**Background**

A consumer brand sells construction toys to children of eight and up, and has them made under contract. It wants a walking humanoid robot kit: the child builds it, drives it from a phone, then takes it apart and builds something else. The contract maker is a toy and small-electronics house with its own toolroom, moulding, presses, die casting, painting, printing and board assembly. It buys in turned, sintered and hobbed parts, springs, rubber, motors, batteries and wiring.

**Goals**

- Walk on a hard, flat indoor floor, each step bringing a foot at least 10 mm ahead of the other.
- Stand without power, and let itself be posed by hand when off.
- Swing its arms, show moods with coloured eyes, play sound and notice obstacles ahead.
- Go together without tools. No joint may need more than 30 N to push in or pull out.
- Run for one hour on a charge at 7.4 V nominal and 6 W mean draw.

**Constraints**

- Volume: 100,000 kits a year.
- Standing size: at most 210 mm high and 170 mm wide, to suit the shop display.
- Mass: at most 550 g.
- It carries no payload.
- It must join the brand's existing pieces: 4 mm holes, counterbored 4.8 x 0.8 mm, on a 6 mm grid, in pieces 6 mm thick.
- It charges from the brand's 9.6 V adapter, which has a 3.5 x 1.35 mm plug.
- Phone control is by Bluetooth.
- Toy safety to EN 71-1 and EN IEC 62115.
- Factory cost: at most 55 US dollars, packed. Drives and tooling will dominate it.

The designer's answer:

## What a hip has to hold

The steady load to size for is the level body borne by one leg alone, as when a child holds the robot by one foot. At the 550 g limit, about 520 g hangs on the standing leg's roll axis. With that axis 24 mm from the robot's middle, and about 3 mm more for the free leg and the sensor, the torque is 0.52 x 9.81 x 0.027 = 0.14 N m. At the 475 g I expect, it is 0.12 N m. Pushing off may briefly ask for 0.18 N m, an estimate to be tested. I aim for 0.13 N m lasting, which covers the mass I expect but not quite the limit, and 0.4 N m at stall. That bears 0.13 / (9.81 x 0.027) = 0.49 kg on the axis, a robot of about 520 g; a heavier one needs a stronger motor.

## How few drives can walk

Each drive adds a motor, gears and a board, so the cost aim favours few of them.

| Choice | Option | Result |
|---|---|---|
| Leg roll | At the hip, 24 mm from the middle | 0.14 N m at the mass limit; chosen |
| | At the ankle, 39 mm from the middle | 0.52 x 9.81 x 0.042 = 0.21 N m; loses |
| | At both | Two more drives for a step that one roll axis a leg already gives; loses on cost |
| Arms | One servo and a cross axle | Both arms swing together; chosen |
| | Two servos | A sixth drive for independent arms; loses on cost |
| Elbows | Powered | Two more drives, which no goal needs; loses on cost |
| Gearing | Spur | Can be turned back by hand; chosen |
| | Worm | Locks, so no posing |

That leaves five identical servos: a swivel and a roll in each leg, and one for the arms. The leg link steps 15 mm outward, so the soles stand 78 mm apart under hips 48 mm apart. With both toes turned in by 20°, the 44 x 72 mm soles still clear each other by about 10 mm. Each roll axis lies above its own sole, so the robot stands without torque.

To step, one leg pushes the weight over the other sole and lifts, then both hips swivel from 20° one way to 20° the other. The foot lands about 48 x sin 20° = 16 mm ahead.

## A servo that is also a building block

A hobby servo has one output end and screw ears. Ours is 30 x 36 x 26 mm, five by six grid steps, with slide slots on three sides and a shaft that can be coupled at both faces. On the legs, both cheeks of the link turn with that shaft.

- **Motor and ratio:** a 12 x 10 x 12 mm motor gives 2.8 mN m at stall. Four stages make 3.5 x 4 x 4 x 3.6 = 201.6. At about 71% efficiency that is 0.4 N m.
- **Speed:** 10,000 rpm / 201.6 is 298°/s unloaded, about 240°/s at 0.07 N m and 200°/s at 0.13 N m.
- **Teeth:** at stall the output mesh carries 0.4 / 0.007 = 57 N on 2.4 mm of face at module 0.4. With a form factor near 0.35 that is 170 MPa, far beyond plastic. The last three gears are steel. The first gear's pinion sees about 28 MPa, and 9 MPa at 0.13 N m, where acetal yields near 65 MPa, and can be acetal.
- **Bearings:** the shaft runs in bronze bushes of 5 and 4 mm bore.
- **Position:** a hollow potentiometer without stops sits on the shaft's tail.

## Joints for a child's hands

Split acetal pins have a 3.9 mm shank and a 4.6 mm bead with 40° ramps, for about 25 N in and out. The kit uses 77: 44 short, 25 long and 8 headed.

Limbs use a slide joint, a 12.8 mm square plate in a slot that tapers to a wedge fit with 0.02 mm a side. Two ribs click behind the plate's pillar at about 9 N. Lifted by a foot, the robot's 4.7 N pulls on two such clicks at the leg link, about 18 N together.

## Pieces and processes

At 100,000 kits a year moulds pay, and shared pieces save moulds: one leg link serves both legs, and one nine-hole beam serves five places.

| Pieces | Material | Process, and what it asks |
|---|---|---|
| Shells, beams, limbs, covers, servo cases | ABS | Injection moulding; mostly 0.6° draft, walls mostly 1.2 to 1.5 mm |
| Pins, studs, aerial, drive and idler plates, arm axle and clip, first gear | Acetal | Injection moulding; springs and slides well |
| Servo board cover, axle hanger, motor pinion | PA6 | Injection moulding; runs against acetal |
| Eye diffuser | PC, milky | Injection moulding |
| Second, third and output gears | 42CrMo4 | Metal injection moulding, hardened; output journals ground; bought in as sintered parts |
| Battery electrodes | Phosphor bronze, nickel plated | Stamping from 0.3 mm strip |
| Six kinds of board | FR4 | Reflow soldering; sockets and other through-hole parts are soldered afterwards |

Motors, potentiometers, bushes, gear pins, contact pins, screws, cells, speaker driver, infrared parts, eye lamps, Bluetooth module, switch, sockets and plugs are bought.

## Power and leads

Two lithium polymer cells of 1.2 Ah hold 7.4 x 1.2 = 8.9 Wh, or 1.5 h at 6 W before losses and cut-off. The battery forms the robot's face. It slides down onto hooks, and two studs lock it.

With all five servos blocked and everything else running, the draw is 4.6 A. A 5 A fuse and a 6 A protection board stand above that. Each servo board limits its motor to 0.8 A, backed by a resettable fuse.

Three-wire leads with keyed plugs run from five ports in the head. Modules have two sockets and chain onward, so nine bus leads serve everything. A tenth goes to the power switch. The lead to the sensor has a loop beside the arm servo, so that the arms can swing.

## Building and rebuilding

The factory closes servos, head, battery, eyes, speaker, switch and sensor. The child then:

1. pins up belt, chest and spine, then adds the head and shoulder plates;
2. adds the eyes;
3. builds each foot and leg, joins it to its two servos, and plugs in their leads;
4. slides the hip servos up into the torso, and plugs the leads into the head;
5. pins on speaker, switch and servo hanger;
6. adds arm servo, axle, clip and arms, and plugs in the last leads.

The hip leads must go in at step 3, since the torso hides those sockets later. A worn servo comes out by hand.

## Check against the brief

| Target | Verdict |
|---|---|
| 210 mm high, 170 mm wide | Met: 189 to the aerial's tip, 152 over the wrists |
| 550 g | Met by estimate: 475 g; to be weighed |
| Step of 10 mm | 16 mm by geometry; floor grip to be tested |
| Stands without power | Roll axes lie over the soles; to be tested |
| Posing by hand | Spur gears, no brake; effort to be tested |
| Arms, eyes, sound, obstacles | Arm servo, 1 W speaker and coloured eyes: met. Eight colour lamps sit in a ring on each eye's board. Noticing obstacles isn't shown yet. The sensor looks ahead only while its arm is level, and the gait swings it up to 100° above that, so the controller must look between steps; its range is to be tested |
| No tools, 30 N | No tools: met. A pin takes about 25 N, a slide about 9 N, a pair of slides about 18 N; to be tested. A piece on several pins needs more, unless it is eased on and off pin by pin: a belt beam pressed straight onto its five asks 5 x 25 = 125 N, so 30 N is missed there. The building guide, still to be written, must show such pieces worked on and off from one end, a pin at a time. Before release a trial must show that this stays under 30 N; if it doesn't, a softer bead has to be worked out, which the model doesn't have |
| One hour at 7.4 V, 6 W | 1.5 h by capacity; to be tested |
| Existing pieces | Met as drawn: 4 mm holes, counterbored 4.8 x 0.8 mm, on a 6 mm grid, in beams 6 mm thick |
| Adapter, Bluetooth | Adapter met: 3.5 x 1.35 mm socket, charger for 9.6 V. The Bluetooth module sits low on the main board, below the cells; its range is to be tested |
| EN 71-1, EN IEC 62115 | To be tested |
| 100,000 a year | The processes suit it, but 500,000 servos and 7.7 million pins a year aren't planned yet: mould cavities, cycle times and assembly hours have to be worked out |
| 55 dollars | Not costed; five drives, one servo design and shared moulds serve it. Drives and tooling must be priced before release |

Weak spots that stay open:

- There is no slip clutch, so a fall loads the teeth directly. That load has to be worked out, and a clutch added if the teeth can't take it.
- Push-off may exceed the servo's lasting torque for a moment. If a long walk overheats the motor, the gait must pause between steps, while the robot stands without torque.
- The hips have no hard stops. With both toes turned in by the full 30° the soles touch, so the controller holds one foot to 20° while the other turns in further, which leaves nearly 5 mm between them. With the power off only hard stops could keep the soles apart, and they have yet to be designed.
- The sensor arm may dip no more than 12° below level while the left leg moves.
- At full white an eye's board may reach about 56 °C in a 25 °C room; to be tested, and the white dimmed if it proves too hot.
- Nothing is sealed, so it stays indoors.

design.py (build123d, millimetres) builds the pieces and their assembly, and ends with product, the parts list, where each made piece names the folder of its shop programs. Its other words: bodies: what moves as one, the first standing still; joins: how the copies of a body hold; joints: a tree, each at 0 in the pose drawn; stops: copies that meet at the end of a range; couples: gears, screws, belts and cables; cables: drawn only; order: each copy with the way it comes from, and how far; show: about six seconds of the product at work; yearly: how many are made in a year; spec: the ratings, loads, sizes and flows of such a product; drives: what moves each axis; tools: tool points with their payload; balances: it walks, flies, swims or balances. Part 1 of 3:

FILE: design.py
import functools
import math

from build123d import *

# ---- The kit's grid, pins and slide joints
PITCH = 6
HALF = PITCH / 2
BEAM_W = 5.9
BEAM_R = 2
DRAFT = 0.6
LEAD_IN = 0.3
HOLE_D = 4
RELIEF_D, RELIEF_H = 4.8, 0.8
GRIP = PITCH - RELIEF_H  # a pin's bead catches this far down its hole
PIN_D, PIN_BORE = 3.9, 2.3
COLLAR_D, COLLAR_H = 4.7, RELIEF_H - 0.05
BEAD_D = 4.6
BEAD_W, BEAD_RAMP = 2.8, 40
SLIT_W, SLIT_L = 1.1, 5.2
LONG_SLIT_L, MID_SLOT, MID_SLOT_W, MID_RISE = 4.2, (0.9, 9.6), 1.5, 0.27
HEAD_PIN_D, CLEAR_D = 5.4, 4.7  # a headed pin's bead passes freely through the piece that it holds down
PILLAR_D, PILLAR_H = 7.4, 2.2
PILLAR_CORE = 3.6
PLATE_W, PLATE_T = 12.8, 1.6
PLATE_TOP = PILLAR_H + PLATE_T
SLOT_PLAY = 0.02  # a side. The plate's leading half tapers as its slot does, and seats in it like a wedge: the joint turns by half a degree each way
SLOT_END = PLATE_W / 2 + 0.05
NECK_W = 7.6
DETENT_R, DETENT_X, DETENT_Y = 1, 4.45, 1.4  # two ribs click 0.25 behind the pillar and stay pressed on it
LIP_SLIT, LIP_SPAN = (4.9, 5.9), (-5.5, 7)  # each lip is a spring, strained 1.3% by the click: about 9 N in and out
SCREW_D, SCREW_HOLE, SCREW_PILOT, SCREW_WELL = 1.7, 2, 1.35, 3.6
SCREW_BOSS = 4.2
SHORT_SCREW, LONG_SCREW = 8, 22
BOARD_T = 1

# ---- Bus sockets and plugs, JST PH at 2 mm pitch
WAY_PITCH = 2
SOCKET_W, SOCKET_H, SOCKET_END = 4.5, 6, 1.9
SOCKET_WALL, SOCKET_FLOOR, SOCKET_TAIL = 0.5, 1.4, 3.4
PLUG_TOP = 8
SIDE_ENTRY_H, SIDE_ENTRY_L = 4.8, 7.6
LEAD_D, WIRE_D, PACK_WIRE_D = 0.9, 0.6, 1.3

# ---- Servo: the output shaft is z, and the output face z = 0
SERVO_W, SERVO_L, SERVO_NOSE = 30, 36, 9
SERVO_D = 26
SERVO_END = SERVO_L - SERVO_NOSE
SERVO_SLOT_Y = SERVO_L / 2 - SERVO_NOSE
SERVO_WALL = 1.2
CASE_TOP, CASE_BOTTOM = -6.5, -22
DECK_TOP = -11
DECK_BOTTOM = DECK_TOP - SERVO_WALL
ROOM_X, ROOM_END = 10.2, 22.1
CASE_SCREWS = [(x, y) for x in (-12.2, 12.2) for y in (-6.2, 24.2)]
CASE_SCREW_Z = -23.8
CASE_CORES = [(x, 24.5) for x in (-8.6, 8.6)]
SPIGOT_D, SPIGOT_H = 3.4, 0.8
NOSE_SPIGOT_PLAYS, FAR_SPIGOT_PLAY = (0.18, 0.1), 0.3  # the gear cover has more than the board cover, since the gear pins set it too
WINDOW_X, WINDOW_SPANS = (11.5, 12.5), [(3, 8.2), (9.8, 15)]
CREST_W, CREST_R, CREST_H = 20.8, 2.4, 0.2  # the raised middle of the output face
HORN_GAP = 0.4
HORN_FOOT, HORN_FLOOR, HORN_SEAT = 0.15, 2.1, 2.9
FLUTE_D, HORN_FLUTES, TAIL_FLUTES = 1, range(0, 360, 45), range(180, 361, 45)  # splines on both ends of the output shaft
HORN_SCREW_D, HORN_SCREW_L = 1.6, 5
HORN_TAP_DRILL, HORN_TAP_L, HORN_DRILL_L = 1.25, 5, 6
SHAFT_D, TAIL_D, TAIL_FLAT = 5, 4, 1.5
SHAFT_SHOULDER, FLAT_TOP, TAIL_END = -10.5, -15, -24.5
SHAFT_PLAY = 0.05
BUSH_WALL, BUSH_FLANGE = 1, 0.4
FRONT_BUSH_L, REAR_BUSH_L = 2.4, 2.6
PRESS, BUSH_PRESS = 0.04, 0.08
JOURNAL_D, JOURNAL_BORE, JOURNAL_IN = 6.4, 6.65, 5
SERVO_BOARD_Z = -19
SERVO_BOARD_RESTS = [(-8.8, -6.5), (8.8, -6.5), (8.8, 11.1), (-8.8, 7.8), (11.6, 19.5)]
SERVO_SOCKETS = [(5.6, 14.5), (5.6, 19.4)]
SOCKET_RIBS, SOCKET_FENCE = (11.1, 17.5, 21.6), (0.4, 1.45)  # they hold the board where the plugs go in and out
MOTOR_PADS = [(-6.6, 7.6), (-3.9, 7.6)]
POT_W, POT_L, POT_T, POT_HUB = 11, 12, 2.1, 7
POT_GRIP, POT_RAMP = 0.02, 20  # a land on the shaft's flat is this tight in the potentiometer's 4 x 3.5 D bore, which so turns without play
POT_LAND, POT_RAMP_Z = TAIL_FLAT + SHAFT_PLAY / 2 + POT_GRIP, SERVO_BOARD_Z - BOARD_T
MOTOR_D, MOTOR_FLATS, MOTOR_L, MOTOR_REAR = 12, 10, 12, 0.5
MOTOR_BOSS_D, MOTOR_BOSS_L, MOTOR_SHAFT_D = 4, 1, 1
KNURL_D, KNURL_GROOVE, MOTOR_SHAFT_END = 1.08, 0.16, -9
MOTOR_TAGS = [(-2.2, -4.4), (2.2, -4.4)]
ARMATURE_D, ARMATURE_L = 7.4, 7

# Four spur stages from the output back to the motor, 201.6 : 1 in all
MODULES = (0.4, 0.3, 0.3, 0.3)
WHEEL_TEETH = (35, 40, 40, 36)
PINION_TEETH = (10, 10, 10, 10)
STAGE_ANGLES = (115, 4, 102, 183)  # the second pinion's tips pass the output wheel's by 0.3
WHEEL_SPANS = ((-5.3, -2.9), (-6.9, -5.6), (-9.4, -7.2), (-10.7, -9.7))  # 0.3 apart, which two gears' end play can't close
PINION_TOPS = (-2.7, -5.45, -7.05, -8.3)
SHIFT, BACKLASH, PRESSURE_ANGLE = 0.35, 0.08, 20
GEAR_PINS_D, GEAR_PINS_L, GEAR_PIN_FEET = (2, 1, 1), (12, 8, 8), (-12.7, -11.6, -13)
GEAR_PLAY, GEAR_PIN_PLAY, END_PLAY = 0.05, 0.06, 0.1  # a gear on its greased pin, a pin in the cover, and each end of a gear
GEAR_FEET = [low for low, _ in WHEEL_SPANS[1:]]
GATE_RING, GATE_D, GATE_DISH = 3.5, 0.6, (1.8, 0.15)  # three gates on each wheel's web, their stubs sunk in dishes
RATED_NM, STALL_NM, SERVO_SPEED = 0.13, 0.4, 240  # the speed holds up to 0.07 N m; at the rated torque it is 200

# ---- Feet and legs
SOLE_W, SOLE_T, SOLE_RIM, SOLE_STEP = 44, 3, 1.8, 1.2
SOLE_L, SOLE_Y = 72, -4
SOLE_WELL = 1
FOOT_X = 39
FOOT_ROW = [PITCH * k for k in range(-2, 3)]
FOOT_PIN_X = 2 * PITCH
ADAPTER_Y, TOE_Y = 3 * PITCH, 4 * PITCH
ANKLE_Z = SOLE_T + PITCH
HIP_X, ROLL_Z = 24, 38
BLOCK = 17.6
CHEEK_IN = SERVO_D / 2 + HORN_GAP
CHEEK_OUT = CHEEK_IN + PITCH
LINK_OUT, LINK_DROP, LINK_BASE = FOOT_X - HIP_X, ROLL_Z - ANKLE_Z, 6.4
COVER_PIN_DROP = 12.4
COVER_T, COVER_FRONT = 2, -8
COVER_OUTLINE = [(-24, 21.1, 3.5), (-7, 21.1, 1.5), (-6.6, 19.2), (10.8, 1.8, 2.5), (10.8, -9, 1), (-9.2, -9, 1), (-24, 5.8, 2)]
COVER_LINES = [[(-7.1, 20), (-7.1, 14.4), (1.2, 6.3), (7, 6.3)], [(-24.5, 6.2), (-18.4, 6.2), (-10.4, -2.1), (-10.4, -8.5)],
               [(7.9, -9.5), (6.5, -5.9), (-3.9, -5.9), (-5.4, -9.5)]]
COVER_DISH = (15.8, 9.8)
SEAM_W, SEAM_D, SEAM_FLANK = 0.6, 0.3, 35

# ---- Torso
SWIVEL_Z = ROLL_Z + SERVO_END + HORN_GAP
HIP_SLOT = (-SERVO_SLOT_Y, SWIVEL_Z + SERVO_D / 2)  # y and z of the hip servos' side slots
BELT_Z = 76
CHEST_X, CHEST_H, CHEST_D = 27, 18, 12
CHEST_BACK = -SERVO_END
CHEST_WALL = 1.2
CHEST_EYE_X, CHEST_SPOT_D = 18, 7
CHEST_BEVEL, CHEST_FLAT_X = 2.3, 7
COLUMN_Y = CHEST_BACK - HALF
BELT_Y = COLUMN_Y - PITCH
TOP_ROW_Z = BELT_Z + 4 * PITCH
TORSO_X = 39
SHOULDER_Z = (61, 121)
SLOPE_Z, SLOPE_Y = 101.5, -22.5
SHOULDER_WEB, SHOULDER_WAIST = 1.5, 67
COLLAR_Z = 79
SPINE_X, SPINE_Z, SPINE_BACK = HIP_X - SERVO_W / 2, 69, 0
WALL = 1.5

# ---- Head: the middle of the face's lower edge is its origin
HEAD_Z, HEAD_H = 103, 78
FACE_Y, HEAD_D, LID_Y = -21, 30, 24
HEAD_BACK = FACE_Y + HEAD_D
CROWN_X, CROWN_Z, CROWN_R = 36, 72, 3
BAY_X, BAY_Z = 30, 10.2
BAY_D, BAY_WALL = 14, 1.3
NOTCH_X, NOTCH_H, NOTCH_D = 9.5, 1.4, 1.6
BATTERY_FOOT_X, BATTERY_FOOT_W = 16, 4.6
CHEEK_SEAM_Z = 6
FACETS = [(12, 31), (45.5, 61.5), (70.6, CROWN_Z + 1)]
FACET_W, FACET_D = 2, 0.6
SIDE_ROWS = {9: 4, 45: 2, 57: 2}  # height: holes in the row
TOP_ROW_Y = 18
STUD_X, AERIAL_X = 26, 18
EAR_W, EAR_T, EAR_END = 7.2, 2, 21.5
HOOKS_Z, HOOK_L, HOOK_W, HOOK_Y = (22, 56), 8, 1, (4.7, 5.8)
HOOK_POINT, GROOVE_FLARE = (0.4, 1.5), (1.2, 4)  # depth and length of the lead-ins
PANEL_EDGE, PANEL_D = 4.5, 6
PANEL_SINK, PANEL_WALL, CELL_RIB = 0.25, 2, 1.2  # the face lies clear of the eye brackets, and a rib between the cells bears it
BATTERY_PLAY, BATTERY_WALL = 0.2, 1.3
BATTERY_TOP = HEAD_H - 0.1
BATTERY_FLOOR = BAY_D - 0.1 - BATTERY_WALL
CLICK_Z, CLICK_D, CLICK_H = 66, 2.6, 0.5
TONGUE_W, TONGUE_Z, TONGUE_SLIT = 8, (57, 69.5), 1  # the click's hole is in a sprung tongue: about 10 N in and out
PACK_W, PACK_L, PACK_T, PACK_Z = 52.4, 53, 8.6, 48.5  # two cells side by side
CELL_GAP, CELL_FOOT = 1.6, 26  # the protection board bridges them below
CONTACTS, CONTACT_D = [(x, 14.5) for x in (-9, 0, 9)], 2  # minus, thermistor, plus
CONTACT_TIP, CONTACT_RAMP = 0.7, (1, 1.3)
ELECTRODE_W, ELECTRODE_L, ELECTRODE_R, ELECTRODE_T, ELECTRODE_Z = 7, 8, 0.6, 0.3, 16
ELECTRODE_HOLES, ELECTRODE_HOLE_D = [(-1.8, 2.3), (1.8, 2.3)], 1.4
MAIN_BOARD_Y, MAIN_BOARD_T, MAIN_BOARD_X, MAIN_BOARD_Z = 20.9, 1.6, 31, (3, 69)
HEAD_SCREWS, HEAD_SCREW_Y = [(-27, 62), (27, 62), (-14, 7), (14, 7)], 24
PORT_Z, PORT_PITCH = 31, 9
PORTS_X = [PORT_PITCH * k for k in range(-1, 4)]
SWITCH_PORT_X, JACK_X, JACK_D = -2 * PORT_PITCH, -3 * PORT_PITCH, 7
PORT_DISH = (66, 16)  # sunk to the sockets' mouths, so that fingers can grip the plugs
LAMPS, LAMP_HOLE = [(-22.6, 36.4), (-17.4, 36.4)], 3.3  # red while it charges, green when it is full
BLUETOOTH, BLUETOOTH_AT = (10, 16, 2.2), (4.5, 11.5)  # below the cells, which would shield its antenna
LIP_W, LIP_H, LIP_PLAY = 0.55, 0.8, 0.05

# ---- Eyes
EYE_X, EYE_Z = 18, 154
EYE_D, EYE_LIT, PUPIL_D = 30, 25.8, 13.8
EYE_L, EYE_BOARD_Z, EYE_SCREW_Z = 15, 6.3, 5
DIFFUSER_TOP, DIFFUSER_T, PUPIL_H = 14.2, 1.2, 2.2
EYE_SOCKETS = [(-7.5, 0), (7.5, 0)]
EYE_PINS = [(0, -PITCH), (0, PITCH)]
LED_RING, LED_SIZE = 9.7, (2.2, 2, 0.84)
BRACKET_HOLES, BRACKET_CORE_D, BRACKET_CORE_Z = 4, 1.2, 1.8

# ---- Arms
ARM_Z = 80
ARM_Y = HEAD_BACK + SERVO_W / 2 + 0.3
ELBOW_X = TORSO_X + HORN_GAP + BLOCK
ARM_STEP = 3 * PITCH
ELBOW_WEB, SHOULDER_CHAMFER = 2.7, 1.3
PIP_H = 0.4
WRIST_D, WRIST_H, WRIST_WALL, WRIST_TUBE = 20, 12, 1.2, 6.7
WRIST_WAIST, WRIST_FLAT = (4.4, 7.2), 9.2
WRIST_HOLES = [(0, 0), (PITCH, 0), (-PITCH, 0), (0, PITCH), (0, -PITCH)]
FINGER_HOLES = [9, 15, 21]
FINGER_TIP = 24
HANGER_X, HANGER_Z = TORSO_X - SERVO_D / 2, ARM_Z + SERVO_END
HANGER_W, HANGER_H, HANGER_TAIL = 15, 15, 8
HANGER_HOLES = [(x, z) for x in (-HALF, HALF) for z in (5, 11)]
AXLE_L = 2 * TORSO_X - SERVO_D + HORN_GAP
AXLE_RIB = 2.8
AXLE_PLAY = 0.04  # its socket slips onto the output shaft by hand
CLIP_GROOVE, CLIP_D, CLIP_T, CLIP_MOUTH = 5, 7.8, 1.8, 4.3
CLIP_TAB = (6, 12)
CLIP_Z = AXLE_L - HORN_GAP - PITCH - CLIP_T - 0.15
STAY_PINS = [(0, TOP_ROW_Z), (PITCH, TOP_ROW_Z)]

# ---- Sensor, speaker and switch boxes: the mounting face is z = 0
BOX_T, BOX_WALL, BOX_SCREW_Z = 12, 1.2, 2.3
BOX_BOARD_TOP = BOX_T - SOCKET_H  # upright sockets end flush with the lid
SENSOR_BOARD_TOP = BOX_WALL + SOCKET_TAIL + 0.3  # the sockets' tails clear the floor
BOX_BOARD_Z, SENSOR_BOARD_Z = BOX_BOARD_TOP - BOARD_T, SENSOR_BOARD_TOP - BOARD_T
SENSOR = (30, 24)
SENSOR_SOCKETS, SENSOR_RIBS = (-4.2, 4.2), [(x, y) for x in (-8.6, 8.6) for y in (-3, 3)]
BARREL_X, BARREL_D, BARREL_RING, BARREL_MOUTH, BARREL_THROAT = 6.5, 15, 11, 9, 3.2
FACE_T, BARREL_H, BARREL_CONE = 1.8, 3.8, 2.4
FACE_NECK, FACE_FLANGE = (16.8, 5.8), 8
DIODE_Y, DIODE_PAD_Y = -11.4, -7.4
SPEAKER, SPEAKER_SWELL, SPEAKER_Z = (54, 36), 0.8, 57  # its walls stand a little outside the grid
SPEAKER_SCREWS, SPEAKER_SOCKETS = [(-7.5, -13), (17.5, 13)], [(2, -13.5), (13, -13.5)]
SPEAKER_RESTS = [(-17.5, -15), (7.5, -15), (18.6, -15), (-17.5, 15.4)]
DRIVER_D, DRIVER_T, DRIVER_Y, DRIVER_Z = 20, 4, 4, 13.4
DRIVER_PADS = [(7.2, -9.4), (7.2, -5.8)]
SWITCH, SWITCH_AT = (30, 18), (-18, 15)
SWITCH_SCREWS, SWITCH_SOCKET = [(-5.5, -4.2), (5.5, -4.2)], (0, -4.2)
SLIDER_Y, SLIDER_W, SLIDER_TRAVEL = 4, 2, 2
SWITCH_BODY, SLIDER_H = (8.6, 4.4, 4.7), 4

X, Y, Z = Vector(1, 0, 0), Vector(0, 1, 0), Vector(0, 0, 1)
SIDES = (-1, 1)  # the robot's right, then its left
ON_FOOT = (Align.CENTER, Align.CENTER, Align.MIN)


# ---- Sketches and features that the pieces share

def on(axis, level=0):
    """The plane across an axis; sketches on it use the other two coordinates in the order x, y, z."""
    return {"x": Plane.YZ.offset(level), "y": Plane.XZ.offset(-level), "z": Plane.XY.offset(level)}[axis]


def seat(origin, z_dir, y_dir):
    return Plane(origin, x_dir=y_dir.cross(z_dir), z_dir=z_dir).location


def span(width, middle=0):
    return middle - width / 2, middle + width / 2


def polar(r, angle):
    return r * math.cos(math.radians(angle)), r * math.sin(math.radians(angle))


def outline(plane, corners, r=0):
    """A polygon; a corner's third number is its own radius."""
    with BuildSketch(plane) as sketch:
        Polygon(*[c[:2] for c in corners], align=None)
        for u, v, radius, *_ in [(*c, r) for c in corners]:
            if radius:
                fillet(sketch.vertices().sort_by_distance((u, v, 0))[0], radius)
    return sketch.sketch


def rect(plane, u, v, r=0):
    return outline(plane, [(min(u), min(v)), (max(u), min(v)), (max(u), max(v)), (min(u), max(v))], r)


def discs(plane, d, *centres):
    with BuildSketch(plane) as sketch:
        with Locations(*(centres or [(0, 0)])):
            Circle(d / 2)
    return sketch.sketch


def flatted(plane, d, flats_x, flats_y, centre=(0, 0)):
    """A circle that is cut to two spans about its centre."""
    with BuildSketch(plane) as sketch:
        with Locations(centre):
            Circle(d / 2)
            add(rect(Plane.XY, flats_x, flats_y), mode=Mode.INTERSECT)
    return sketch.sketch


def pad(sketch, *levels, draft=DRAFT, mode=Mode.ADD):
    """Extrudes a sketch to each level, narrowing by the draft."""
    solids = []
    for face in sketch.faces():
        axis = Vector(*(abs(round(v)) for v in face.normal_at()))
        for level in levels:
            way = axis * (level - face.center().dot(axis))
            solid = Solid.extrude(face, way)
            if draft:
                sides = [f for f in solid.faces() if abs(f.normal_at().dot(axis)) < 0.5]
                solid = solid.draft(sides, Plane(face.center(), z_dir=way), draft)
            solids.append(solid)
    add(solids, mode=mode)


def pocket(sketch, *levels, draft=DRAFT):
    pad(sketch, *levels, draft=draft, mode=Mode.SUBTRACT)


def slab(x, y, z, mode=Mode.ADD):
    pad(rect(on("z", z[0]), x, y), z[1], draft=0, mode=mode)


def cut(x, y, z):
    slab(x, y, z, Mode.SUBTRACT)


def hole(sketch, level):
    pocket(sketch, level, draft=0)


def bore(d, mouth, floor, *centres, lead=LEAD_IN):
    """Holes along z, each with a lead-in at its mouth."""
    hole(discs(on("z", mouth), d, *centres), floor)
    pocket(discs(on("z", mouth), d + 2 * lead, *centres), mouth + math.copysign(lead, floor - mouth), draft=45)


def turned(profile, mode=Mode.ADD):
    revolve(outline(Plane.XZ, profile), Axis.Z, mode=mode)


def put(shape, *places, mode=Mode.ADD):
    with Locations(*places):
        add(shape, mode=mode)


def groove(path):
    """A shallow V-groove along a path on a face that looks toward -y."""
    floor = SEAM_W / 2 - SEAM_D * math.tan(math.radians(SEAM_FLANK))
    with BuildSketch(Plane(path @ 0, x_dir=Y, z_dir=path % 0)) as section:
        Polygon((0, -SEAM_W / 2), (SEAM_D, -floor), (SEAM_D, floor), (0, SEAM_W / 2), align=None)
    sweep(section.sketch, path, transition=Transition.RIGHT, mode=Mode.SUBTRACT)


def seam(front, points, r=0):
    with BuildLine(on("y", front)) as path:
        FilletPolyline(*points, radius=r) if r else Polyline(*points)
    groove(path.wire())


@functools.cache
def pin_hole(near, far, draft):
    """The kit's pin hole, one pitch long, relieved for the pin's collar and bead."""
    with BuildPart() as tool:
        pad(discs(on("z"), HOLE_D + (0.1 if draft else 0)), PITCH, draft=draft)
        for mouth, floor in [(0, RELIEF_H)] * near + [(PITCH, GRIP)] * far:
            pad(discs(on("z", mouth), RELIEF_D), floor, draft=2 * draft)
    return tool.part


def pin_holes(way, mouths, near=True, far=True, draft=0):
    put(pin_hole(near, far, draft), *[Plane(m, z_dir=way).location for m in mouths], mode=Mode.SUBTRACT)


@functools.cache
def slide_plate(core=0.1, root=-0.3):
    """The male half of a slide joint, on the face z = 0; it draws along y. Its pillar rises from root, and is cored down to core."""
    corner = math.sqrt(2) * PLATE_W / 2 * (1 - math.tan(math.radians(DRAFT)))  # all four edges taper from their middles, so it fits any way round
    edge = [p for angle in range(0, 360, 90) for p in (polar(PLATE_W / 2, angle), (*polar(corner, angle + 45), 1.2))]
    with BuildPart() as plate:
        pad(rect(on("y"), span(PLATE_W + 1), (PILLAR_H, PLATE_TOP)), *span(PLATE_W + 1))
        pad(outline(on("z"), edge), PLATE_TOP + 1, draft=0, mode=Mode.INTERSECT)
        pad(discs(on("z", root), PILLAR_D), PILLAR_H + PLATE_T / 2, draft=0)
        hole(discs(on("z", core), PILLAR_CORE), PLATE_TOP)
    return plate.part


@functools.cache
def slot_head(reach, closed=SLOT_END, taper=DRAFT):
    """The wide part of a slide slot under the face z = 0, open toward +y: the plate's seat, a relief along its floor, a lead-in and the mouth."""
    seat_end, mouth = PLATE_W / 2, PLATE_W / 2 + 4 * LEAD_IN

    def section(y, play):
        return rect(on("y", y), span(PLATE_W + 2 * play), (-PLATE_TOP - play, play - PILLAR_H))

    with BuildPart() as tool:
        pad(section(-closed, SLOT_PLAY - closed * math.tan(math.radians(taper))), mouth, draft=-taper)
        pad(rect(on("y", -closed), span(NECK_W), (-PLATE_TOP - SLOT_PLAY, -PILLAR_H - PLATE_T / 2)), mouth, draft=-DRAFT)
        pad(section(seat_end, 0), mouth, draft=-math.degrees(math.atan2(LEAD_IN, mouth - seat_end)))
        pad(section(mouth, LEAD_IN), reach, draft=-DRAFT)
    return tool.part


@functools.cache
def slot_neck(reach, through=False, top=1):
    """The narrow part of a slide slot, with its lead-in, its detents and the slits that let its lips give."""
    neck, ends = NECK_W / 2, SIDES if through else (1,)
    with BuildPart() as tool:
        with BuildSketch(on("z", -PILLAR_H - 0.1)):
            if not through:
                add(outline(Plane.XY, [(-neck, 0), (-neck, LIP_SPAN[0], 2), (neck, LIP_SPAN[0], 2), (neck, 0)]))
            for end in ends:
                half = [(neck, 0), (neck, end * (reach - 1.2)), (neck + 0.6, end * reach)]
                add(outline(Plane.XY, (half + [(-x, y) for x, y in half[::-1]])[::end]))
                with Locations(*[(s * DETENT_X, end * DETENT_Y) for s in SIDES]):
                    Circle(DETENT_R, mode=Mode.SUBTRACT)
            for s in SIDES:
                add(rect(Plane.XY, [s * x for x in LIP_SLIT], span(LIP_SPAN[1] - LIP_SPAN[0]) if through else LIP_SPAN, 0.4))
        extrude(amount=PILLAR_H + 0.1 + top)
    return tool.part


def slide_slot(reach, *places):
    put(slot_head(reach), *places, mode=Mode.SUBTRACT)
    put(slot_neck(reach), *places, mode=Mode.SUBTRACT)


# ---- Pins, studs and beams

@functools.cache
def split_shank(length, slit=SLIT_L):
    """A hollow shank from z = 0 up. Each prong's bead is the shank's own circle set outward, ramped at both ends and relieved at its flanks: about 25 N in and out."""
    r, rise, ledge, tip = PIN_D / 2, (BEAD_D - PIN_D) / 2, length - RELIEF_H, length - 0.03
    run = 1 / math.tan(math.radians(BEAD_RAMP))
    crest = ledge + run * (BEAD_D - HOLE_D) / 2
    with BuildPart() as bead:
        turned([(0, crest - 0.4 * run), (r - 0.4, crest - 0.4 * run), (r, crest), (r, crest + 0.03), (r - 0.25, crest + 0.03 + 0.25 * run), (r - 0.45, tip), (0, tip)])
        slab(span(PITCH), span(BEAD_W), (0, length), Mode.INTERSECT)
    with BuildPart() as shank:
        turned([(0, 0), (r, 0), (r, tip - 0.3), (r - 0.3, tip), (0, tip)])
        put(bead.part, *[(s * rise, 0, 0) for s in SIDES])
        hole(discs(on("z"), PIN_BORE), length)
        cut(span(SLIT_W), span(PITCH), (length - slit, length))
    return shank.part


DOWN = Location((0, 0, 0), (180, 0, 0))


def short_end():
    put(split_shank(PITCH), DOWN)
    pad(discs(on("z"), COLLAR_D), -COLLAR_H, COLLAR_H, draft=0)
    hole(discs(on("z", -PITCH), PIN_BORE), 2 * PITCH)


def make_short_pin():
    with BuildPart() as pin:
        add(split_shank(PITCH))
        short_end()
    return pin.part


def make_long_pin():
    """A low second bead holds the middle beam; the slot that lets it give lies across the tip's slit."""
    r, foot = PIN_D / 2, PIN_D / 2 - MID_RISE - 0.05
    with BuildPart() as bead:
        turned([(0, GRIP - 0.15), (foot, GRIP - 0.15), (r, GRIP + 0.35), (r, GRIP + 0.5), (foot, PITCH + 0.5), (0, PITCH + 0.5)])
        slab(span(PITCH), span(BEAD_W), (0, 2 * PITCH), Mode.INTERSECT)
    with BuildPart() as pin:
        put(split_shank(2 * PITCH, LONG_SLIT_L), Rot(0, 0, 90))
        put(bead.part, *[(s * MID_RISE, 0, 0) for s in SIDES])
        short_end()
        cut(span(MID_SLOT_W), span(PITCH), MID_SLOT)
    return pin.part


def make_sole_pin():
    with BuildPart() as pin:
        add(split_shank(ANKLE_Z - SOLE_WELL))
        pad(discs(on("z"), HEAD_PIN_D), -0.85, draft=0)
        pad(discs(on("z"), BEAD_D), SOLE_T - SOLE_WELL, draft=0)
        hole(discs(on("z", -1), PIN_BORE), PITCH)
    return pin.part


STUD_BORE_TOP = 2.4


def make_lock_stud():
    with BuildPart() as stud:
        turned([(0, -EAR_T), (BEAD_D / 2, -EAR_T), (BEAD_D / 2, 0), (HEAD_PIN_D / 2, 0), (HEAD_PIN_D / 2, 0.5), (2, 0.6), (2, 1.5), (2.6, 1.5), (2.85, 1.8),
                (2.85, 2.4), (2.6, 2.7), (1.8, 2.7), (1.8, 3.8), (0, 3.8)])
        put(split_shank(EAR_T + PITCH), DOWN)
        hole(discs(on("z", -PITCH), PIN_BORE), STUD_BORE_TOP)
    return stud.part


AERIAL_POST_D, AERIAL_EYE_Z, AERIAL_BORE_TOP = 5.2, 4.8, 1.2


def make_aerial():
    with BuildPart() as aerial:
        pad(discs(on("z"), AERIAL_POST_D), AERIAL_EYE_Z, draft=0)
        pad(discs(on("y"), BEAM_W, (0, AERIAL_EYE_Z)), -HALF, HALF, draft=0)
        pin_holes(Y, [(0, -HALF, AERIAL_EYE_Z)])
        put(split_shank(PITCH), DOWN)
        hole(discs(on("z"), PIN_BORE), AERIAL_BORE_TOP)
    return aerial.part


def row(count):
    return [PITCH * (k - (count - 1) / 2) for k in range(count)]


def beam_length(holes):
    return (holes - 1) * PITCH + BEAM_W


def beam(holes):
    with BuildPart() as bar:
        pad(rect(on("z"), span(beam_length(holes)), span(BEAM_W), BEAM_R), -HALF, HALF)
        pin_holes(Z, [(x, 0, -HALF) for x in row(holes)])
    return bar.part


def make_beam_3():
    return beam(3)


def make_beam_5():
    return beam(5)


def make_beam_9():
    return beam(9)


# ---- Servo

def gear_train():
    """Axis and tooth phase of the output gear, the three compound gears and the motor pinion."""
    axes, phases = [(0, 0)], [0]
    for module, wheel, pinion, angle in zip(MODULES, WHEEL_TEETH, PINION_TEETH, STAGE_ANGLES):
        dx, dy = polar(module * (wheel + pinion) / 2, angle)
        axes.append((axes[-1][0] + dx, axes[-1][1] + dy))
        tooth = (angle - phases[-1]) * wheel / 360 % 1
        phases.append(angle + 180 - (0.5 - tooth) * 360 / pinion)
    return axes, phases


GEAR_AXES, GEAR_PHASES = gear_train()
PIN_AXES, MOTOR_AT = GEAR_AXES[1:4], GEAR_AXES[4]
SERVO_SLOTS = [seat((s * SERVO_W / 2, SERVO_SLOT_Y, -SERVO_D / 2), X * s, -Z) for s in SIDES] + [seat((0, SERVO_END, -SERVO_D / 2), Y, -Z)]
CASE_SLOT_REACH = -CASE_BOTTOM - SERVO_D / 2
MOTOR_MOUTH = DECK_BOTTOM - 4


def servo_outline(level):
    return rect(on("z", level), span(SERVO_W), (-SERVO_NOSE, SERVO_END), 1)


def servo_room(level, inset=0):
    """The inside of the case, which reaches out between the slots and the screw columns."""
    x, wing, nose = ROOM_X - inset, SERVO_W / 2 - SERVO_WALL - inset, SERVO_WALL - SERVO_NOSE
    before, behind = span(PLATE_W + 2 * (SERVO_WALL + 0.1 + inset), SERVO_SLOT_Y)
    half = [(x, nose), (x, nose + 4), (wing, nose + 4), (wing, before), (x, before), (x, behind), (wing, behind), (wing, ROOM_END - inset)]
    return outline(on("z", level), half + [(-u, v) for u, v in half[::-1]], 0.6)


def spigots(level, way):
    """They set a cover on the middle case, and their ends lead it in."""
    shoulder = level + way * (SPIGOT_H - LEAD_IN)
    pad(discs(on("z", level), SPIGOT_D, *CASE_SCREWS), shoulder, draft=0)
    pad(discs(on("z", shoulder), SPIGOT_D, *CASE_SCREWS), level + way * SPIGOT_H, draft=40)


def make_gear_cover():
    with BuildPart() as cover:
        pad(servo_outline(CASE_TOP), -CREST_H)
        pad(rect(on("z", -CREST_H), span(CREST_W), (0.4 - SERVO_NOSE, SERVO_END - 0.4), CREST_R), 0, draft=30)
        pocket(servo_room(CASE_TOP), -SERVO_WALL)
        for s in SIDES:
            for window in WINDOW_SPANS:
                pocket(rect(on("z", CASE_TOP), [s * x for x in WINDOW_X], window), 0, draft=-DRAFT)
        pocket(rect(on("z", CASE_TOP), span(2 * ROOM_X - 1.4), (ROOM_END + SERVO_WALL, SERVO_END - SERVO_WALL), 0.4), -SERVO_WALL)
        pad(discs(on("z", -SERVO_WALL), SHAFT_D + 2 * BUSH_WALL + 2.4), -FRONT_BUSH_L)
        bore(SHAFT_D + 2 * BUSH_WALL - BUSH_PRESS, -FRONT_BUSH_L, 0)
        for axis, d, length, top, foot in zip(PIN_AXES, GEAR_PINS_D, GEAR_PINS_L, PINION_TOPS, GEAR_PIN_FEET):
            pad(discs(on("z", -SERVO_WALL), d + 2.2, axis), top + END_PLAY)
            bore(d + GEAR_PIN_PLAY, top + END_PLAY, foot + length + END_PLAY, axis)
        spigots(CASE_TOP, -1)
        hole(discs(on("z", CASE_TOP - SPIGOT_H), SCREW_PILOT, *CASE_SCREWS), -SERVO_WALL)
    return cover.part


def motor_section(level, play):
    return flatted(on("z", level), MOTOR_D + 2 * play, span(MOTOR_FLATS + 2 * play), span(SERVO_L), MOTOR_AT)


def make_middle_case():
    with BuildPart() as case:
        pad(servo_outline(CASE_TOP), CASE_BOTTOM)
        pocket(servo_room(CASE_TOP), DECK_TOP)
        pocket(servo_room(CASE_BOTTOM, 0.25), DECK_BOTTOM)
        put(slot_head(CASE_SLOT_REACH, closed=7), *SERVO_SLOTS, mode=Mode.SUBTRACT)
        put(slot_neck(CASE_SLOT_REACH), *SERVO_SLOTS, mode=Mode.SUBTRACT)
        # seats of the rear bush and the gear pins; each pin is borne at both ends, between two blind holes
        pad(discs(on("z", DECK_BOTTOM), TAIL_D + 2 * BUSH_WALL + 2.4), DECK_TOP - REAR_BUSH_L)
        for axis, d, gear_foot, foot in zip(PIN_AXES, GEAR_PINS_D, GEAR_FEET, GEAR_PIN_FEET):
            pad(discs(on("z", DECK_TOP), d + 2, axis), gear_foot - END_PLAY, foot - 1)
        x, y = PIN_AXES[0]  # the third gear's boss is cut back where the second wheel passes
        cut((x + 0.6, x + HALF), span(PITCH, y), (GEAR_FEET[1] - 3 * END_PLAY, GEAR_FEET[0]))
        # motor pocket, and the ribs that bear the board
        pad(flatted(on("z", DECK_BOTTOM), MOTOR_D + 2.4, span(MOTOR_FLATS + 2.3), span(SERVO_L), MOTOR_AT), MOTOR_MOUTH)
        for x, y in SERVO_BOARD_RESTS:
            pad(rect(on("z", DECK_BOTTOM), span(2.8, x * 1.08), span(1.2, y)), SERVO_BOARD_Z)
        for y in SOCKET_RIBS:
            pad(rect(on("z", DECK_BOTTOM), (SOCKET_FENCE[0] + 0.4, ROOM_X + 0.1), span(1.3, y)), SERVO_BOARD_Z)
        pocket(motor_section(DECK_BOTTOM, 0.05), CASE_BOTTOM, draft=-DRAFT)
        with BuildPart(mode=Mode.SUBTRACT):
            pad(motor_section(MOTOR_MOUTH, 0.05 + LEAD_IN), MOTOR_MOUTH + 2 * LEAD_IN, draft=30)
            pad(servo_room(MOTOR_MOUTH, 0.35), DECK_BOTTOM, draft=0, mode=Mode.INTERSECT)
        bore(MOTOR_BOSS_D + 0.05, DECK_BOTTOM, DECK_TOP, MOTOR_AT)
        bore(TAIL_D + 2 * BUSH_WALL - BUSH_PRESS, DECK_TOP, DECK_TOP - REAR_BUSH_L)
        for axis, d, gear_foot, foot in zip(PIN_AXES, GEAR_PINS_D, GEAR_FEET, GEAR_PIN_FEET):
            bore(d - PRESS / 3, gear_foot - END_PLAY, foot, axis)
        pocket(discs(on("z", CASE_TOP), SCREW_HOLE, *CASE_SCREWS), CASE_BOTTOM, draft=-DRAFT)
        pocket(discs(on("z", CASE_TOP), 1.8, *CASE_CORES), CASE_BOTTOM, draft=-DRAFT)
        for level, way, nose_play in zip((CASE_TOP, CASE_BOTTOM), (-1, 1), NOSE_SPIGOT_PLAYS):
            for x, y in CASE_SCREWS:  # the two at the nose set the covers; the far ones have play
                hole(discs(on("z", level), SPIGOT_D + (nose_play if y < 0 else FAR_SPIGOT_PLAY), (x, y)), level + way * (SPIGOT_H + 0.1))
    return case.part


def socket_window(plane, centres, ways=3, play=0.25):
    us, vs = [c[0] for c in centres], [c[1] for c in centres]
    u, v = (ways * WAY_PITCH + SOCKET_END) / 2 + play, SOCKET_W / 2 + play
    return rect(plane, (min(us) - u, max(us) + u), (min(vs) - v, max(vs) + v))


def make_board_cover():
    floor = SERVO_WALL - SERVO_D
    lip, neck, head = PILLAR_H - 0.35, NECK_W / 2 + 0.6, PLATE_W / 2 + 0.4
    notch = [(neck, -1), (neck, lip), (head, lip), (head, PLATE_TOP + 0.15)]
    notch += [(-u, v) for u, v in notch[::-1]]
    with BuildPart() as cover:
        pad(servo_outline(CASE_BOTTOM), -SERVO_D)
        pocket(servo_room(CASE_BOTTOM, 0.25), floor)
        for s in SIDES:
            pocket(outline(on("z", CASE_BOTTOM), [(s * (SERVO_W / 2 - v), SERVO_SLOT_Y + u) for u, v in notch]), -SERVO_D, draft=-DRAFT)
        pocket(outline(on("z", CASE_BOTTOM), [(u, SERVO_END - v) for u, v in notch]), -SERVO_D, draft=-DRAFT)
        pad(discs(on("z", floor), JOURNAL_BORE + 2.4), floor + 1.8)
        bore(JOURNAL_BORE, -SERVO_D, CASE_BOTTOM)
        pad(discs(on("z", floor), 1.8, *SERVO_BOARD_RESTS), SERVO_BOARD_Z - BOARD_T - 0.05)
        pad(rect(on("z", floor), SOCKET_FENCE, (SOCKET_RIBS[0], SOCKET_RIBS[-1] - 0.8)), SERVO_BOARD_Z - BOARD_T - 0.05)
        hole(socket_window(on("z", -SERVO_D), SERVO_SOCKETS, play=0.2), floor)
        spigots(CASE_BOTTOM, 1)
        hole(discs(on("z", -SERVO_D), SCREW_HOLE, *CASE_SCREWS), CASE_BOTTOM + SPIGOT_H)
        hole(discs(on("z", -SERVO_D), SCREW_WELL, *CASE_SCREWS), CASE_SCREW_Z)
    return cover.part


def gear_outline(level, module, teeth, shift):
    """Involute spur teeth with fully rounded roots, the first one on +x."""
    pitch_r = module * teeth / 2
    base_r, root_r = pitch_r * math.cos(math.radians(PRESSURE_ANGLE)), pitch_r - module * (1.25 - shift)
    tip_r = pitch_r + module * min(1 + shift, 1.25)

    def involute(r):
        angle = math.acos(min(1, base_r / r))
        return math.tan(angle) - angle

    def half(r):
        thickness = math.pi / 2 + 2 * shift * math.tan(math.radians(PRESSURE_ANGLE)) - BACKLASH
        return math.degrees(thickness / teeth + involute(pitch_r) - involute(r))

    edges = []
    for middle in (k * 360 / teeth for k in range(teeth)):
        for s in SIDES:
            edges.append(Edge.make_three_point_arc(*[polar(r, middle + s * half(r)) for r in (base_r, (base_r + tip_r) / 2, tip_r)]))
        edges.append(Edge.make_line(*[polar(tip_r, middle + s * half(tip_r)) for s in SIDES]))
        edges.append(Edge.make_three_point_arc(polar(base_r, middle + half(base_r)), polar(root_r, middle + 180 / teeth), polar(base_r, middle + 360 / teeth - half(base_r))))
    with BuildSketch(on("z", level)) as sketch:
        add(Face(Wire(edges)))
    return sketch.sketch


def wheel(stage):
    low, high = WHEEL_SPANS[stage]
    pad(gear_outline(low, MODULES[stage], WHEEL_TEETH[stage], -SHIFT), high, draft=0)


def pinion(stage, low):
    pad(gear_outline(low, MODULES[stage], PINION_TEETH[stage], SHIFT), PINION_TOPS[stage], draft=0)


GATES = [polar(GATE_RING, angle) for angle in (0, 120, 240)]


def compound_gear(stage):
    low, high = WHEEL_SPANS[stage]
    with BuildPart() as gear:
        wheel(stage)
        pinion(stage - 1, high)
        bore(GEAR_PINS_D[stage - 1] + GEAR_PLAY, low, 0)
        pocket(discs(on("z", low), GATE_DISH[0], *GATES), low + GATE_DISH[1], draft=30)
        pad(discs(on("z", low + GATE_DISH[1]), GATE_D, *GATES), low, draft=0)
    return gear.part


def make_first_gear():
    """At the motor's stall the roots of its acetal pinion bear about 28 MPa."""
    return compound_gear(3)


def make_second_gear():
    return compound_gear(2)


def make_third_gear():
    return compound_gear(1)


PINION_FOOT = DECK_TOP + END_PLAY


def make_motor_pinion():
    """It is pressed on until the shaft meets the floor of its bore."""
    with BuildPart() as gear:
        pinion(3, PINION_FOOT)
        bore(MOTOR_SHAFT_D, PINION_FOOT, MOTOR_SHAFT_END)
    return gear.part


def d_section(level, d):
    return flatted(on("z", level), d, span(2 * d), (-d, d / 2 - (TAIL_D / 2 - TAIL_FLAT)))


def flutes(level, d, angles):
    return discs(on("z", level), FLUTE_D, *[polar((d - SHAFT_PLAY) / 2, angle) for angle in angles])


def output_blank(stock=0):
    """The stock stands on the two journals and the potentiometer's land, which are ground after hardening."""
    shaft, tail, wheel_top, lead = (SHAFT_D - SHAFT_PLAY) / 2, (TAIL_D - SHAFT_PLAY) / 2, WHEEL_SPANS[0][1], 0.3
    with BuildPart() as gear:
        turned([(0, HORN_FLOOR), (shaft - lead, HORN_FLOOR), (shaft + stock, HORN_FLOOR - lead - stock), (shaft + stock, wheel_top), (0, wheel_top)])
        wheel(0)
        pad(discs(on("z", wheel_top), 2 * shaft), SHAFT_SHOULDER, draft=0)
        turned([(0, SHAFT_SHOULDER), (tail + stock, SHAFT_SHOULDER), (tail + stock, TAIL_END + lead + stock), (tail - lead, TAIL_END), (0, TAIL_END)])
        flat = TAIL_FLAT - SHAFT_PLAY / 2  # its ramp turns the potentiometer's rotor into line
        land = POT_LAND + stock
        step_up = [(land, FLAT_TOP), (land, POT_RAMP_Z + (land - flat) / math.tan(math.radians(POT_RAMP))), (flat, POT_RAMP_Z)]
        hole(outline(on("x", -HALF), [(flat - 0.6, TAIL_END), (SHAFT_D, TAIL_END), (SHAFT_D, FLAT_TOP), *step_up, (flat, TAIL_END + 1.2)]), HALF)
        hole(flutes(HORN_FLOOR, SHAFT_D, HORN_FLUTES), HORN_FOOT - END_PLAY)
        hole(flutes(TAIL_END, TAIL_D, TAIL_FLUTES), JOURNAL_IN - SERVO_D + 2 * END_PLAY)
    return gear.part


def make_output_gear():
    with BuildPart() as gear:
        add(output_blank())
        hole(discs(on("z", HORN_FLOOR), HORN_SCREW_D), HORN_FLOOR - HORN_TAP_L)
        hole(discs(on("z", HORN_FLOOR), HORN_TAP_DRILL), HORN_FLOOR - HORN_DRILL_L)
    return gear.part


def make_drive_plate():
    with BuildPart() as plate:
        put(slide_plate(HORN_SEAT - HORN_GAP, HORN_FOOT - HORN_GAP), (0, 0, HORN_GAP))
        hole(discs(on("z"), SHAFT_D - SHAFT_PLAY - PRESS), HORN_FLOOR)
        pad(flutes(HORN_FOOT, SHAFT_D, HORN_FLUTES), HORN_FLOOR, draft=0)
        pocket(discs(on("z", HORN_FOOT), SHAFT_D + LEAD_IN), HORN_FOOT + 2 * LEAD_IN, draft=50)
        hole(discs(on("z"), HORN_SCREW_D + 0.2), HORN_SEAT)
    return plate.part


TAIL_SOCKET_TOP = -SERVO_D - TAIL_END  # the shaft's end is the stop


def tail_piece(length, core, play):
    """A slide plate that sits on the output shaft's tail and runs in the board cover, whose face is z = 0."""
    r = JOURNAL_D / 2
    with BuildPart() as piece:
        turned([(0, -JOURNAL_IN), (r - 0.3, -JOURNAL_IN), (r, 0.3 - JOURNAL_IN), (r, length), (0, length)])
        put(slide_plate(root=0), (0, 0, length))
        hole(discs(on("z", length + PLATE_TOP), PILLAR_CORE), length - core)
        hole(d_section(-JOURNAL_IN, TAIL_D - SHAFT_PLAY + play), TAIL_SOCKET_TOP)
        pad(flutes(-JOURNAL_IN, TAIL_D, TAIL_FLUTES), TAIL_SOCKET_TOP, draft=0)
        pocket(discs(on("z", -JOURNAL_IN), TAIL_D + LEAD_IN), 2 * LEAD_IN - JOURNAL_IN, draft=50)
        if length > 2 * PITCH:  # ribbed between its journals, and grooved for the clip
            for sx in SIDES:
                for sy in SIDES:
                    cut((sx * AXLE_RIB / 2, sx * r), (sy * AXLE_RIB / 2, sy * r), (1, CLIP_Z - WALL))
            turned([(CLIP_GROOVE / 2, CLIP_Z), (HALF + 1, CLIP_Z), (HALF + 1, CLIP_Z + CLIP_T + 0.05), (CLIP_GROOVE / 2, CLIP_Z + CLIP_T + 0.05)], Mode.SUBTRACT)
    return piece.part


IDLER_CORE, AXLE_CORE = 0.7, 5.5


def make_idler_plate():
    return tail_piece(HORN_GAP, IDLER_CORE, -PRESS)


def make_arm_axle():
    return tail_piece(AXLE_L, AXLE_CORE, AXLE_PLAY)


def make_axle_clip():
    """Pushed on and pulled off by its tab"""
    (width, reach), mouth = CLIP_TAB, CLIP_MOUTH / 2
    with BuildPart() as clip:
        with BuildSketch():
            Circle(CLIP_D / 2)
            add(rect(Plane.XY, span(width / 2), (-reach + 1, 0)))
            add(rect(Plane.XY, span(width + 2), (-reach, width - reach), 2))
            Circle(CLIP_GROOVE / 2 + 0.02, mode=Mode.SUBTRACT)
            add(outline(Plane.XY, [(-mouth, 0), (mouth, 0), (mouth, 1.6), (mouth + 1, CLIP_D / 2), (-mouth - 1, CLIP_D / 2), (-mouth, 1.6)]), mode=Mode.SUBTRACT)
        extrude(amount=CLIP_T)
    return clip.part


def servo_board_outline():
    """Seen from the parts' side, which faces the board cover; the motor stands in the notch, and an ear beside the sockets is clamped."""
    x, nose, end = ROOM_X - 0.5, SERVO_WALL - SERVO_NOSE + 0.3, ROOM_END - 0.4
    notch_x, notch_y = -MOTOR_AT[0] - MOTOR_FLATS / 2 - 0.5, MOTOR_AT[1] - MOTOR_D / 2 - 0.5
    ear_x, ear_y = SERVO_WALL + 0.7 - SERVO_W / 2, end - 4.3
    return [(-x, nose), (x, nose), (x, notch_y), (notch_x, notch_y), (notch_x, end), (ear_x, end), (ear_x, ear_y), (-x, ear_y)]


SHAFT_HOLE_D, BOARD_R = TAIL_D + 0.8, 0.6


def make_servo_board():
    with BuildPart() as board:
        pad(outline(on("z"), servo_board_outline(), BOARD_R), BOARD_T, draft=0)
        hole(discs(on("z"), SHAFT_HOLE_D), BOARD_T)
    return board.part


def make_motor_stator():
    """Can, magnets and brush cap; the front face is z = 0."""
    with BuildPart() as can:
        pad(flatted(on("z"), MOTOR_D, span(MOTOR_FLATS), span(2 * MOTOR_D)), -MOTOR_L, draft=0)
        pad(discs(on("z", MOTOR_BOSS_L), MOTOR_BOSS_D), -MOTOR_L - MOTOR_REAR, draft=0)
        for x, y in MOTOR_TAGS:
            slab(span(1.2, x), span(0.3, y), (-MOTOR_L - MOTOR_REAR, -MOTOR_L))
        hole(discs(on("z", -1.2), ARMATURE_D + 0.4), -ARMATURE_L - 1.6)
        hole(discs(on("z", MOTOR_BOSS_L), MOTOR_SHAFT_D + 0.06), -MOTOR_L - 0.2)
    return can.part

def make_motor_rotor():
    with BuildPart() as rotor:
        pad(discs(on("z", -MOTOR_L), MOTOR_SHAFT_D), PINION_FOOT - DECK_BOTTOM, draft=0)
        with BuildSketch(on("z", PINION_FOOT - DECK_BOTTOM)) as knurl:
            Circle(KNURL_D / 2)
            with PolarLocations(KNURL_D / 2, 10):
                Circle(KNURL_GROOVE / 2, mode=Mode.SUBTRACT)
        pad(knurl.sketch, MOTOR_SHAFT_END - LEAD_IN - DECK_BOTTOM, draft=0)
        pad(discs(on("z", MOTOR_SHAFT_END - LEAD_IN - DECK_BOTTOM), KNURL_D - KNURL_GROOVE - 0.02), MOTOR_SHAFT_END - DECK_BOTTOM, draft=20)
        pad(discs(on("z", -1.4), ARMATURE_D), -ARMATURE_L - 1.4, draft=0)
    return rotor.part


def make_potentiometer_body():
    with BuildPart() as body:
        pad(rect(on("z"), span(POT_W), span(POT_L), 2), POT_T, draft=0)
        hole(discs(on("z"), POT_HUB - 1), POT_T)
        hole(discs(on("z", 0.5), POT_HUB + 0.1), POT_T - 0.5)
    return body.part


def make_potentiometer_rotor():
    with BuildPart() as rotor:
        pad(discs(on("z", 0.1), POT_HUB - 1.1), POT_T, draft=0)
        pad(discs(on("z", 0.55), POT_HUB), POT_T - 0.55, draft=0)
        hole(d_section(0, TAIL_D), POT_T)
        pocket(d_section(POT_T, TAIL_D + 2 * LEAD_IN), POT_T - LEAD_IN, draft=45)
    return rotor.part


def flanged_bush(bore, length):
    r, outer = bore / 2, bore / 2 + BUSH_WALL
    with BuildPart() as bush:
        turned([(r, -length), (outer - 0.2, -length), (outer, 0.2 - length), (outer, 0), (outer + 0.4, 0), (outer + 0.4, BUSH_FLANGE), (r, BUSH_FLANGE)])
    return bush.part


def make_front_bush():
    return flanged_bush(SHAFT_D, FRONT_BUSH_L)


def make_rear_bush():
    return flanged_bush(TAIL_D, REAR_BUSH_L)


def dowel(d, length):
    with BuildPart() as pin:
        Cylinder(d / 2, length, align=ON_FOOT)
        chamfer(pin.edges().filter_by(GeomType.CIRCLE), d / 10)
    return pin.part


def make_third_gear_pin():
    return dowel(GEAR_PINS_D[0], GEAR_PINS_L[0])


def make_gear_pin():
    return dowel(GEAR_PINS_D[1], GEAR_PINS_L[1])


def pan_screw(d, length, head_d, head_h, point, tip_d):
    with BuildPart() as screw:
        turned([(0, -length), (tip_d / 2, -length), (d / 2, point - length), (d / 2, 0), (head_d / 2, 0), (head_d / 2, head_h / 2),
                (head_d / 3, head_h), (0, head_h)])
        for turn in (0, 90):
            with Locations(Location((0, 0, head_h), turn)):
                Box(head_d / 2, d / 4, head_h, mode=Mode.SUBTRACT)
    return screw.part


def make_short_screw():
    return pan_screw(SCREW_D, SHORT_SCREW, 3.2, 1.4, 1.4, 0.3)


def make_long_screw():
    return pan_screw(SCREW_D, LONG_SCREW, 3.2, 1.4, 1.4, 0.3)


def make_drive_plate_screw():
    return pan_screw(HORN_SCREW_D, HORN_SCREW_L, 3.2, 1.3, 0.2, 1.2)


KEY_W = 2.4  # the plug's rib fits one way only


def bus_socket(ways):
    length = ways * WAY_PITCH + SOCKET_END
    with BuildPart() as socket:
        slab(span(length), span(SOCKET_W), (0, SOCKET_H))
        cut(span(length - 2 * SOCKET_WALL), span(SOCKET_W - 2 * SOCKET_WALL), (SOCKET_FLOOR, SOCKET_H))
        cut(span(KEY_W), (0, SOCKET_W), (SOCKET_H / 2, SOCKET_H))
    return socket.part


def bus_plug(ways):
    length = ways * WAY_PITCH + SOCKET_END
    with BuildPart() as plug:
        slab(span(length - 2 * SOCKET_WALL + PRESS), span(SOCKET_W - 2 * SOCKET_WALL + PRESS), (SOCKET_FLOOR, SOCKET_H))
        slab(span(length - 0.2), span(SOCKET_W - 0.4), (SOCKET_H, PLUG_TOP))
        slab(span(KEY_W - 0.2), (0, SOCKET_W / 2 - 0.2), (SOCKET_H / 2 + 0.2, SOCKET_H))
    return plug.part


def make_bus_socket():
    return bus_socket(3)


def make_side_entry_socket():
    """It lies on two feet, which reach back beside its bent pins."""
    end = (3 * WAY_PITCH + SOCKET_END) / 2
    with BuildPart() as socket:
        add(bus_socket(3))
        for s in SIDES:
            slab((s * end, s * (end - SOCKET_WALL)), (SOCKET_W / 2 - SIDE_ENTRY_H, SOCKET_WALL - SOCKET_W / 2), (SOCKET_H - SIDE_ENTRY_L, SOCKET_H))
    return socket.part


def make_bus_plug():
    return bus_plug(3)


def make_switch_socket():
    return bus_socket(2)


def make_switch_plug():
    return bus_plug(2)


# ---- Foot and leg

SOLE_PINS = [(s * FOOT_PIN_X, y) for s in SIDES for y in (FOOT_ROW[0], FOOT_ROW[-1])]
SOLE_HOLES = [(s * FOOT_PIN_X, 0) for s in SIDES] + [(x, -TOE_Y - 1.5 * PITCH) for x in row(5)]


def make_sole():
    """The ankle stands over the origin."""
    with BuildPart() as sole:
        pad(rect(on("z"), span(SOLE_W), span(SOLE_L, SOLE_Y), 4), SOLE_RIM, draft=2)
        pad(rect(on("z", SOLE_RIM), span(SOLE_W - 2 * SOLE_STEP), span(SOLE_L - 2 * SOLE_STEP, SOLE_Y), 3), SOLE_T, draft=2)
        for y in (-TOE_Y + 4, -PITCH, PITCH + 2, TOE_Y - 2):  # ribbed underside
            for x, width in ((0, 16), (-17.7, 4), (17.7, 4)):
                pocket(rect(on("z"), span(width, x), span(12.6, y), 1), SOLE_WELL, draft=3)
        hole(discs(on("z"), HOLE_D, *SOLE_HOLES), SOLE_T)
        hole(discs(on("z"), RELIEF_D, *SOLE_HOLES), SOLE_WELL)
        hole(discs(on("z"), CLEAR_D, *SOLE_PINS), SOLE_T)
        hole(discs(on("z"), HEAD_PIN_D + 0.2, *SOLE_PINS), SOLE_WELL)
    return sole.part


RAIL_PINS = [s * y for s in SIDES for y in (ADAPTER_Y, TOE_Y)]


def make_foot_beam():
    """A rail with cross holes at its ends, and beside it a row of holes for the sole pins; z = 0 at mid height."""
    with BuildPart() as bar:
        pad(rect(on("x", HALF), span(2 * TOE_Y + PITCH), span(PITCH), HALF - 0.1), HALF + PITCH, draft=0)
        pad(rect(on("z"), (PITCH, FOOT_PIN_X + BEAM_W / 2), span(beam_length(len(FOOT_ROW))), BEAM_R), -HALF, GRIP - HALF)
        pin_holes(Z, [(PITCH, y, -HALF) for y in FOOT_ROW])
        pin_holes(Z, [(FOOT_PIN_X, y, -HALF) for y in FOOT_ROW], far=False)
        hole(discs(on("z", -HALF), 1.6, *[(HALF + PITCH, y) for y in row(4)]), HALF)
        pin_holes(X, [(HALF, y, 0) for y in RAIL_PINS])
    return bar.part


ADAPTER_PLATE = seat((0, 0, HALF), Z, X)


def make_ankle_adapter():
    with BuildPart() as adapter:
        pad(rect(on("x"), span(beam_length(7)), span(PITCH), 0.5), -HALF, HALF)
        pin_holes(X, [(-HALF, y, 0) for y in row(7)])
        put(slide_plate(root=0), ADAPTER_PLATE)
        pad(discs(on("z", HALF - 0.2), BEAM_W - 0.4), HALF, draft=0)
    return adapter.part


def make_toe_link():
    r = BEAM_W / 2
    with BuildPart() as link:
        pad(outline(on("x"), [(-r, -r, r - 0.1), (r, -r, 0.4), (r, r, 0.4), (-r, r, r - 0.1)]), -HALF, HALF)
        pin_holes(X, [(-HALF, 0, 0)])
    return link.part


LINK_SLOTS = [seat((0, s * CHEEK_IN, 0), Y * -s, Z) for s in SIDES]
ANKLE_SLOT = seat((LINK_OUT, 0, -LINK_DROP), -Z, Y)
LINK_PINS = [(LINK_OUT + x, -COVER_PIN_DROP) for x in row(2)]
LINK_FLOOR = LINK_BASE - LINK_DROP
LINK_WINDOW = (LIP_SPAN[0] - 0.1, LIP_SPAN[1] + 0.1)  # behind the slot's detents and slits


@functools.cache
def link_room():
    """The room between the cheeks, with the slots' heads and the reliefs of the pin holes; it opens upward."""
    slope, top = math.tan(math.radians(DRAFT)), 4 * BLOCK
    with BuildPart() as room:
        half = [(CHEEK_IN + slope * LINK_FLOOR, LINK_FLOOR), (CHEEK_IN + slope * top, top)]
        pad(outline(on("x", -top), half + [(-y, z) for y, z in half[::-1]]), top, draft=0)
        put(slot_head(top), *LINK_SLOTS)
        pad(rect(on("z", -COVER_PIN_DROP - HALF), span(PITCH + RELIEF_D, LINK_OUT), span(2 * (CHEEK_IN + RELIEF_H))), top, draft=-DRAFT)
    return room.part


def make_leg_link():
    """The roll axis is y; the same link serves both legs."""
    b, out = BLOCK / 2, LINK_OUT
    cheek = [(-b, b, 1.2), (-b, -b, 0.6), (1 - b, -b), (out - b, 1 - b - (out - 1), 1), (out - b, -LINK_DROP), (out + b, -LINK_DROP),
             (out + b, 5.5 - out, 2), (b, 5.5), (b, b, 1.2)]
    cores = [[(8, 4), (8, -9), (21, -9)], [(-5, -9), (6.8, -20.8), (6.8, -9)], [(8.2, -15.8), (8.2, -23.6), (22.4, -23.6), (22.4, -15.8)]]
    with BuildPart() as link:
        pad(outline(on("y"), cheek), -CHEEK_OUT, CHEEK_OUT)
        add(link_room(), mode=Mode.SUBTRACT)
        put(slot_neck(b), *LINK_SLOTS, mode=Mode.SUBTRACT)
        put(slot_neck(CHEEK_OUT, through=True), ANKLE_SLOT, mode=Mode.SUBTRACT)
        put(slot_head(CHEEK_OUT, closed=0, taper=0), ANKLE_SLOT, ANKLE_SLOT * Rot(0, 0, 180), mode=Mode.SUBTRACT)
        for s in SIDES:
            pocket(rect(on("y", s * (CHEEK_IN + PLATE_TOP - 0.1)), span(2 * LIP_SLIT[1] + 0.1), LINK_WINDOW), s * CHEEK_OUT, draft=-DRAFT)
            pin_holes(Y * -s, [(x, s * CHEEK_OUT, z) for x, z in LINK_PINS], far=False)
            for core in cores:
                pocket(outline(on("y", s * CHEEK_OUT), core, 0.8), s * (CHEEK_IN + 2.2))
    return link.part
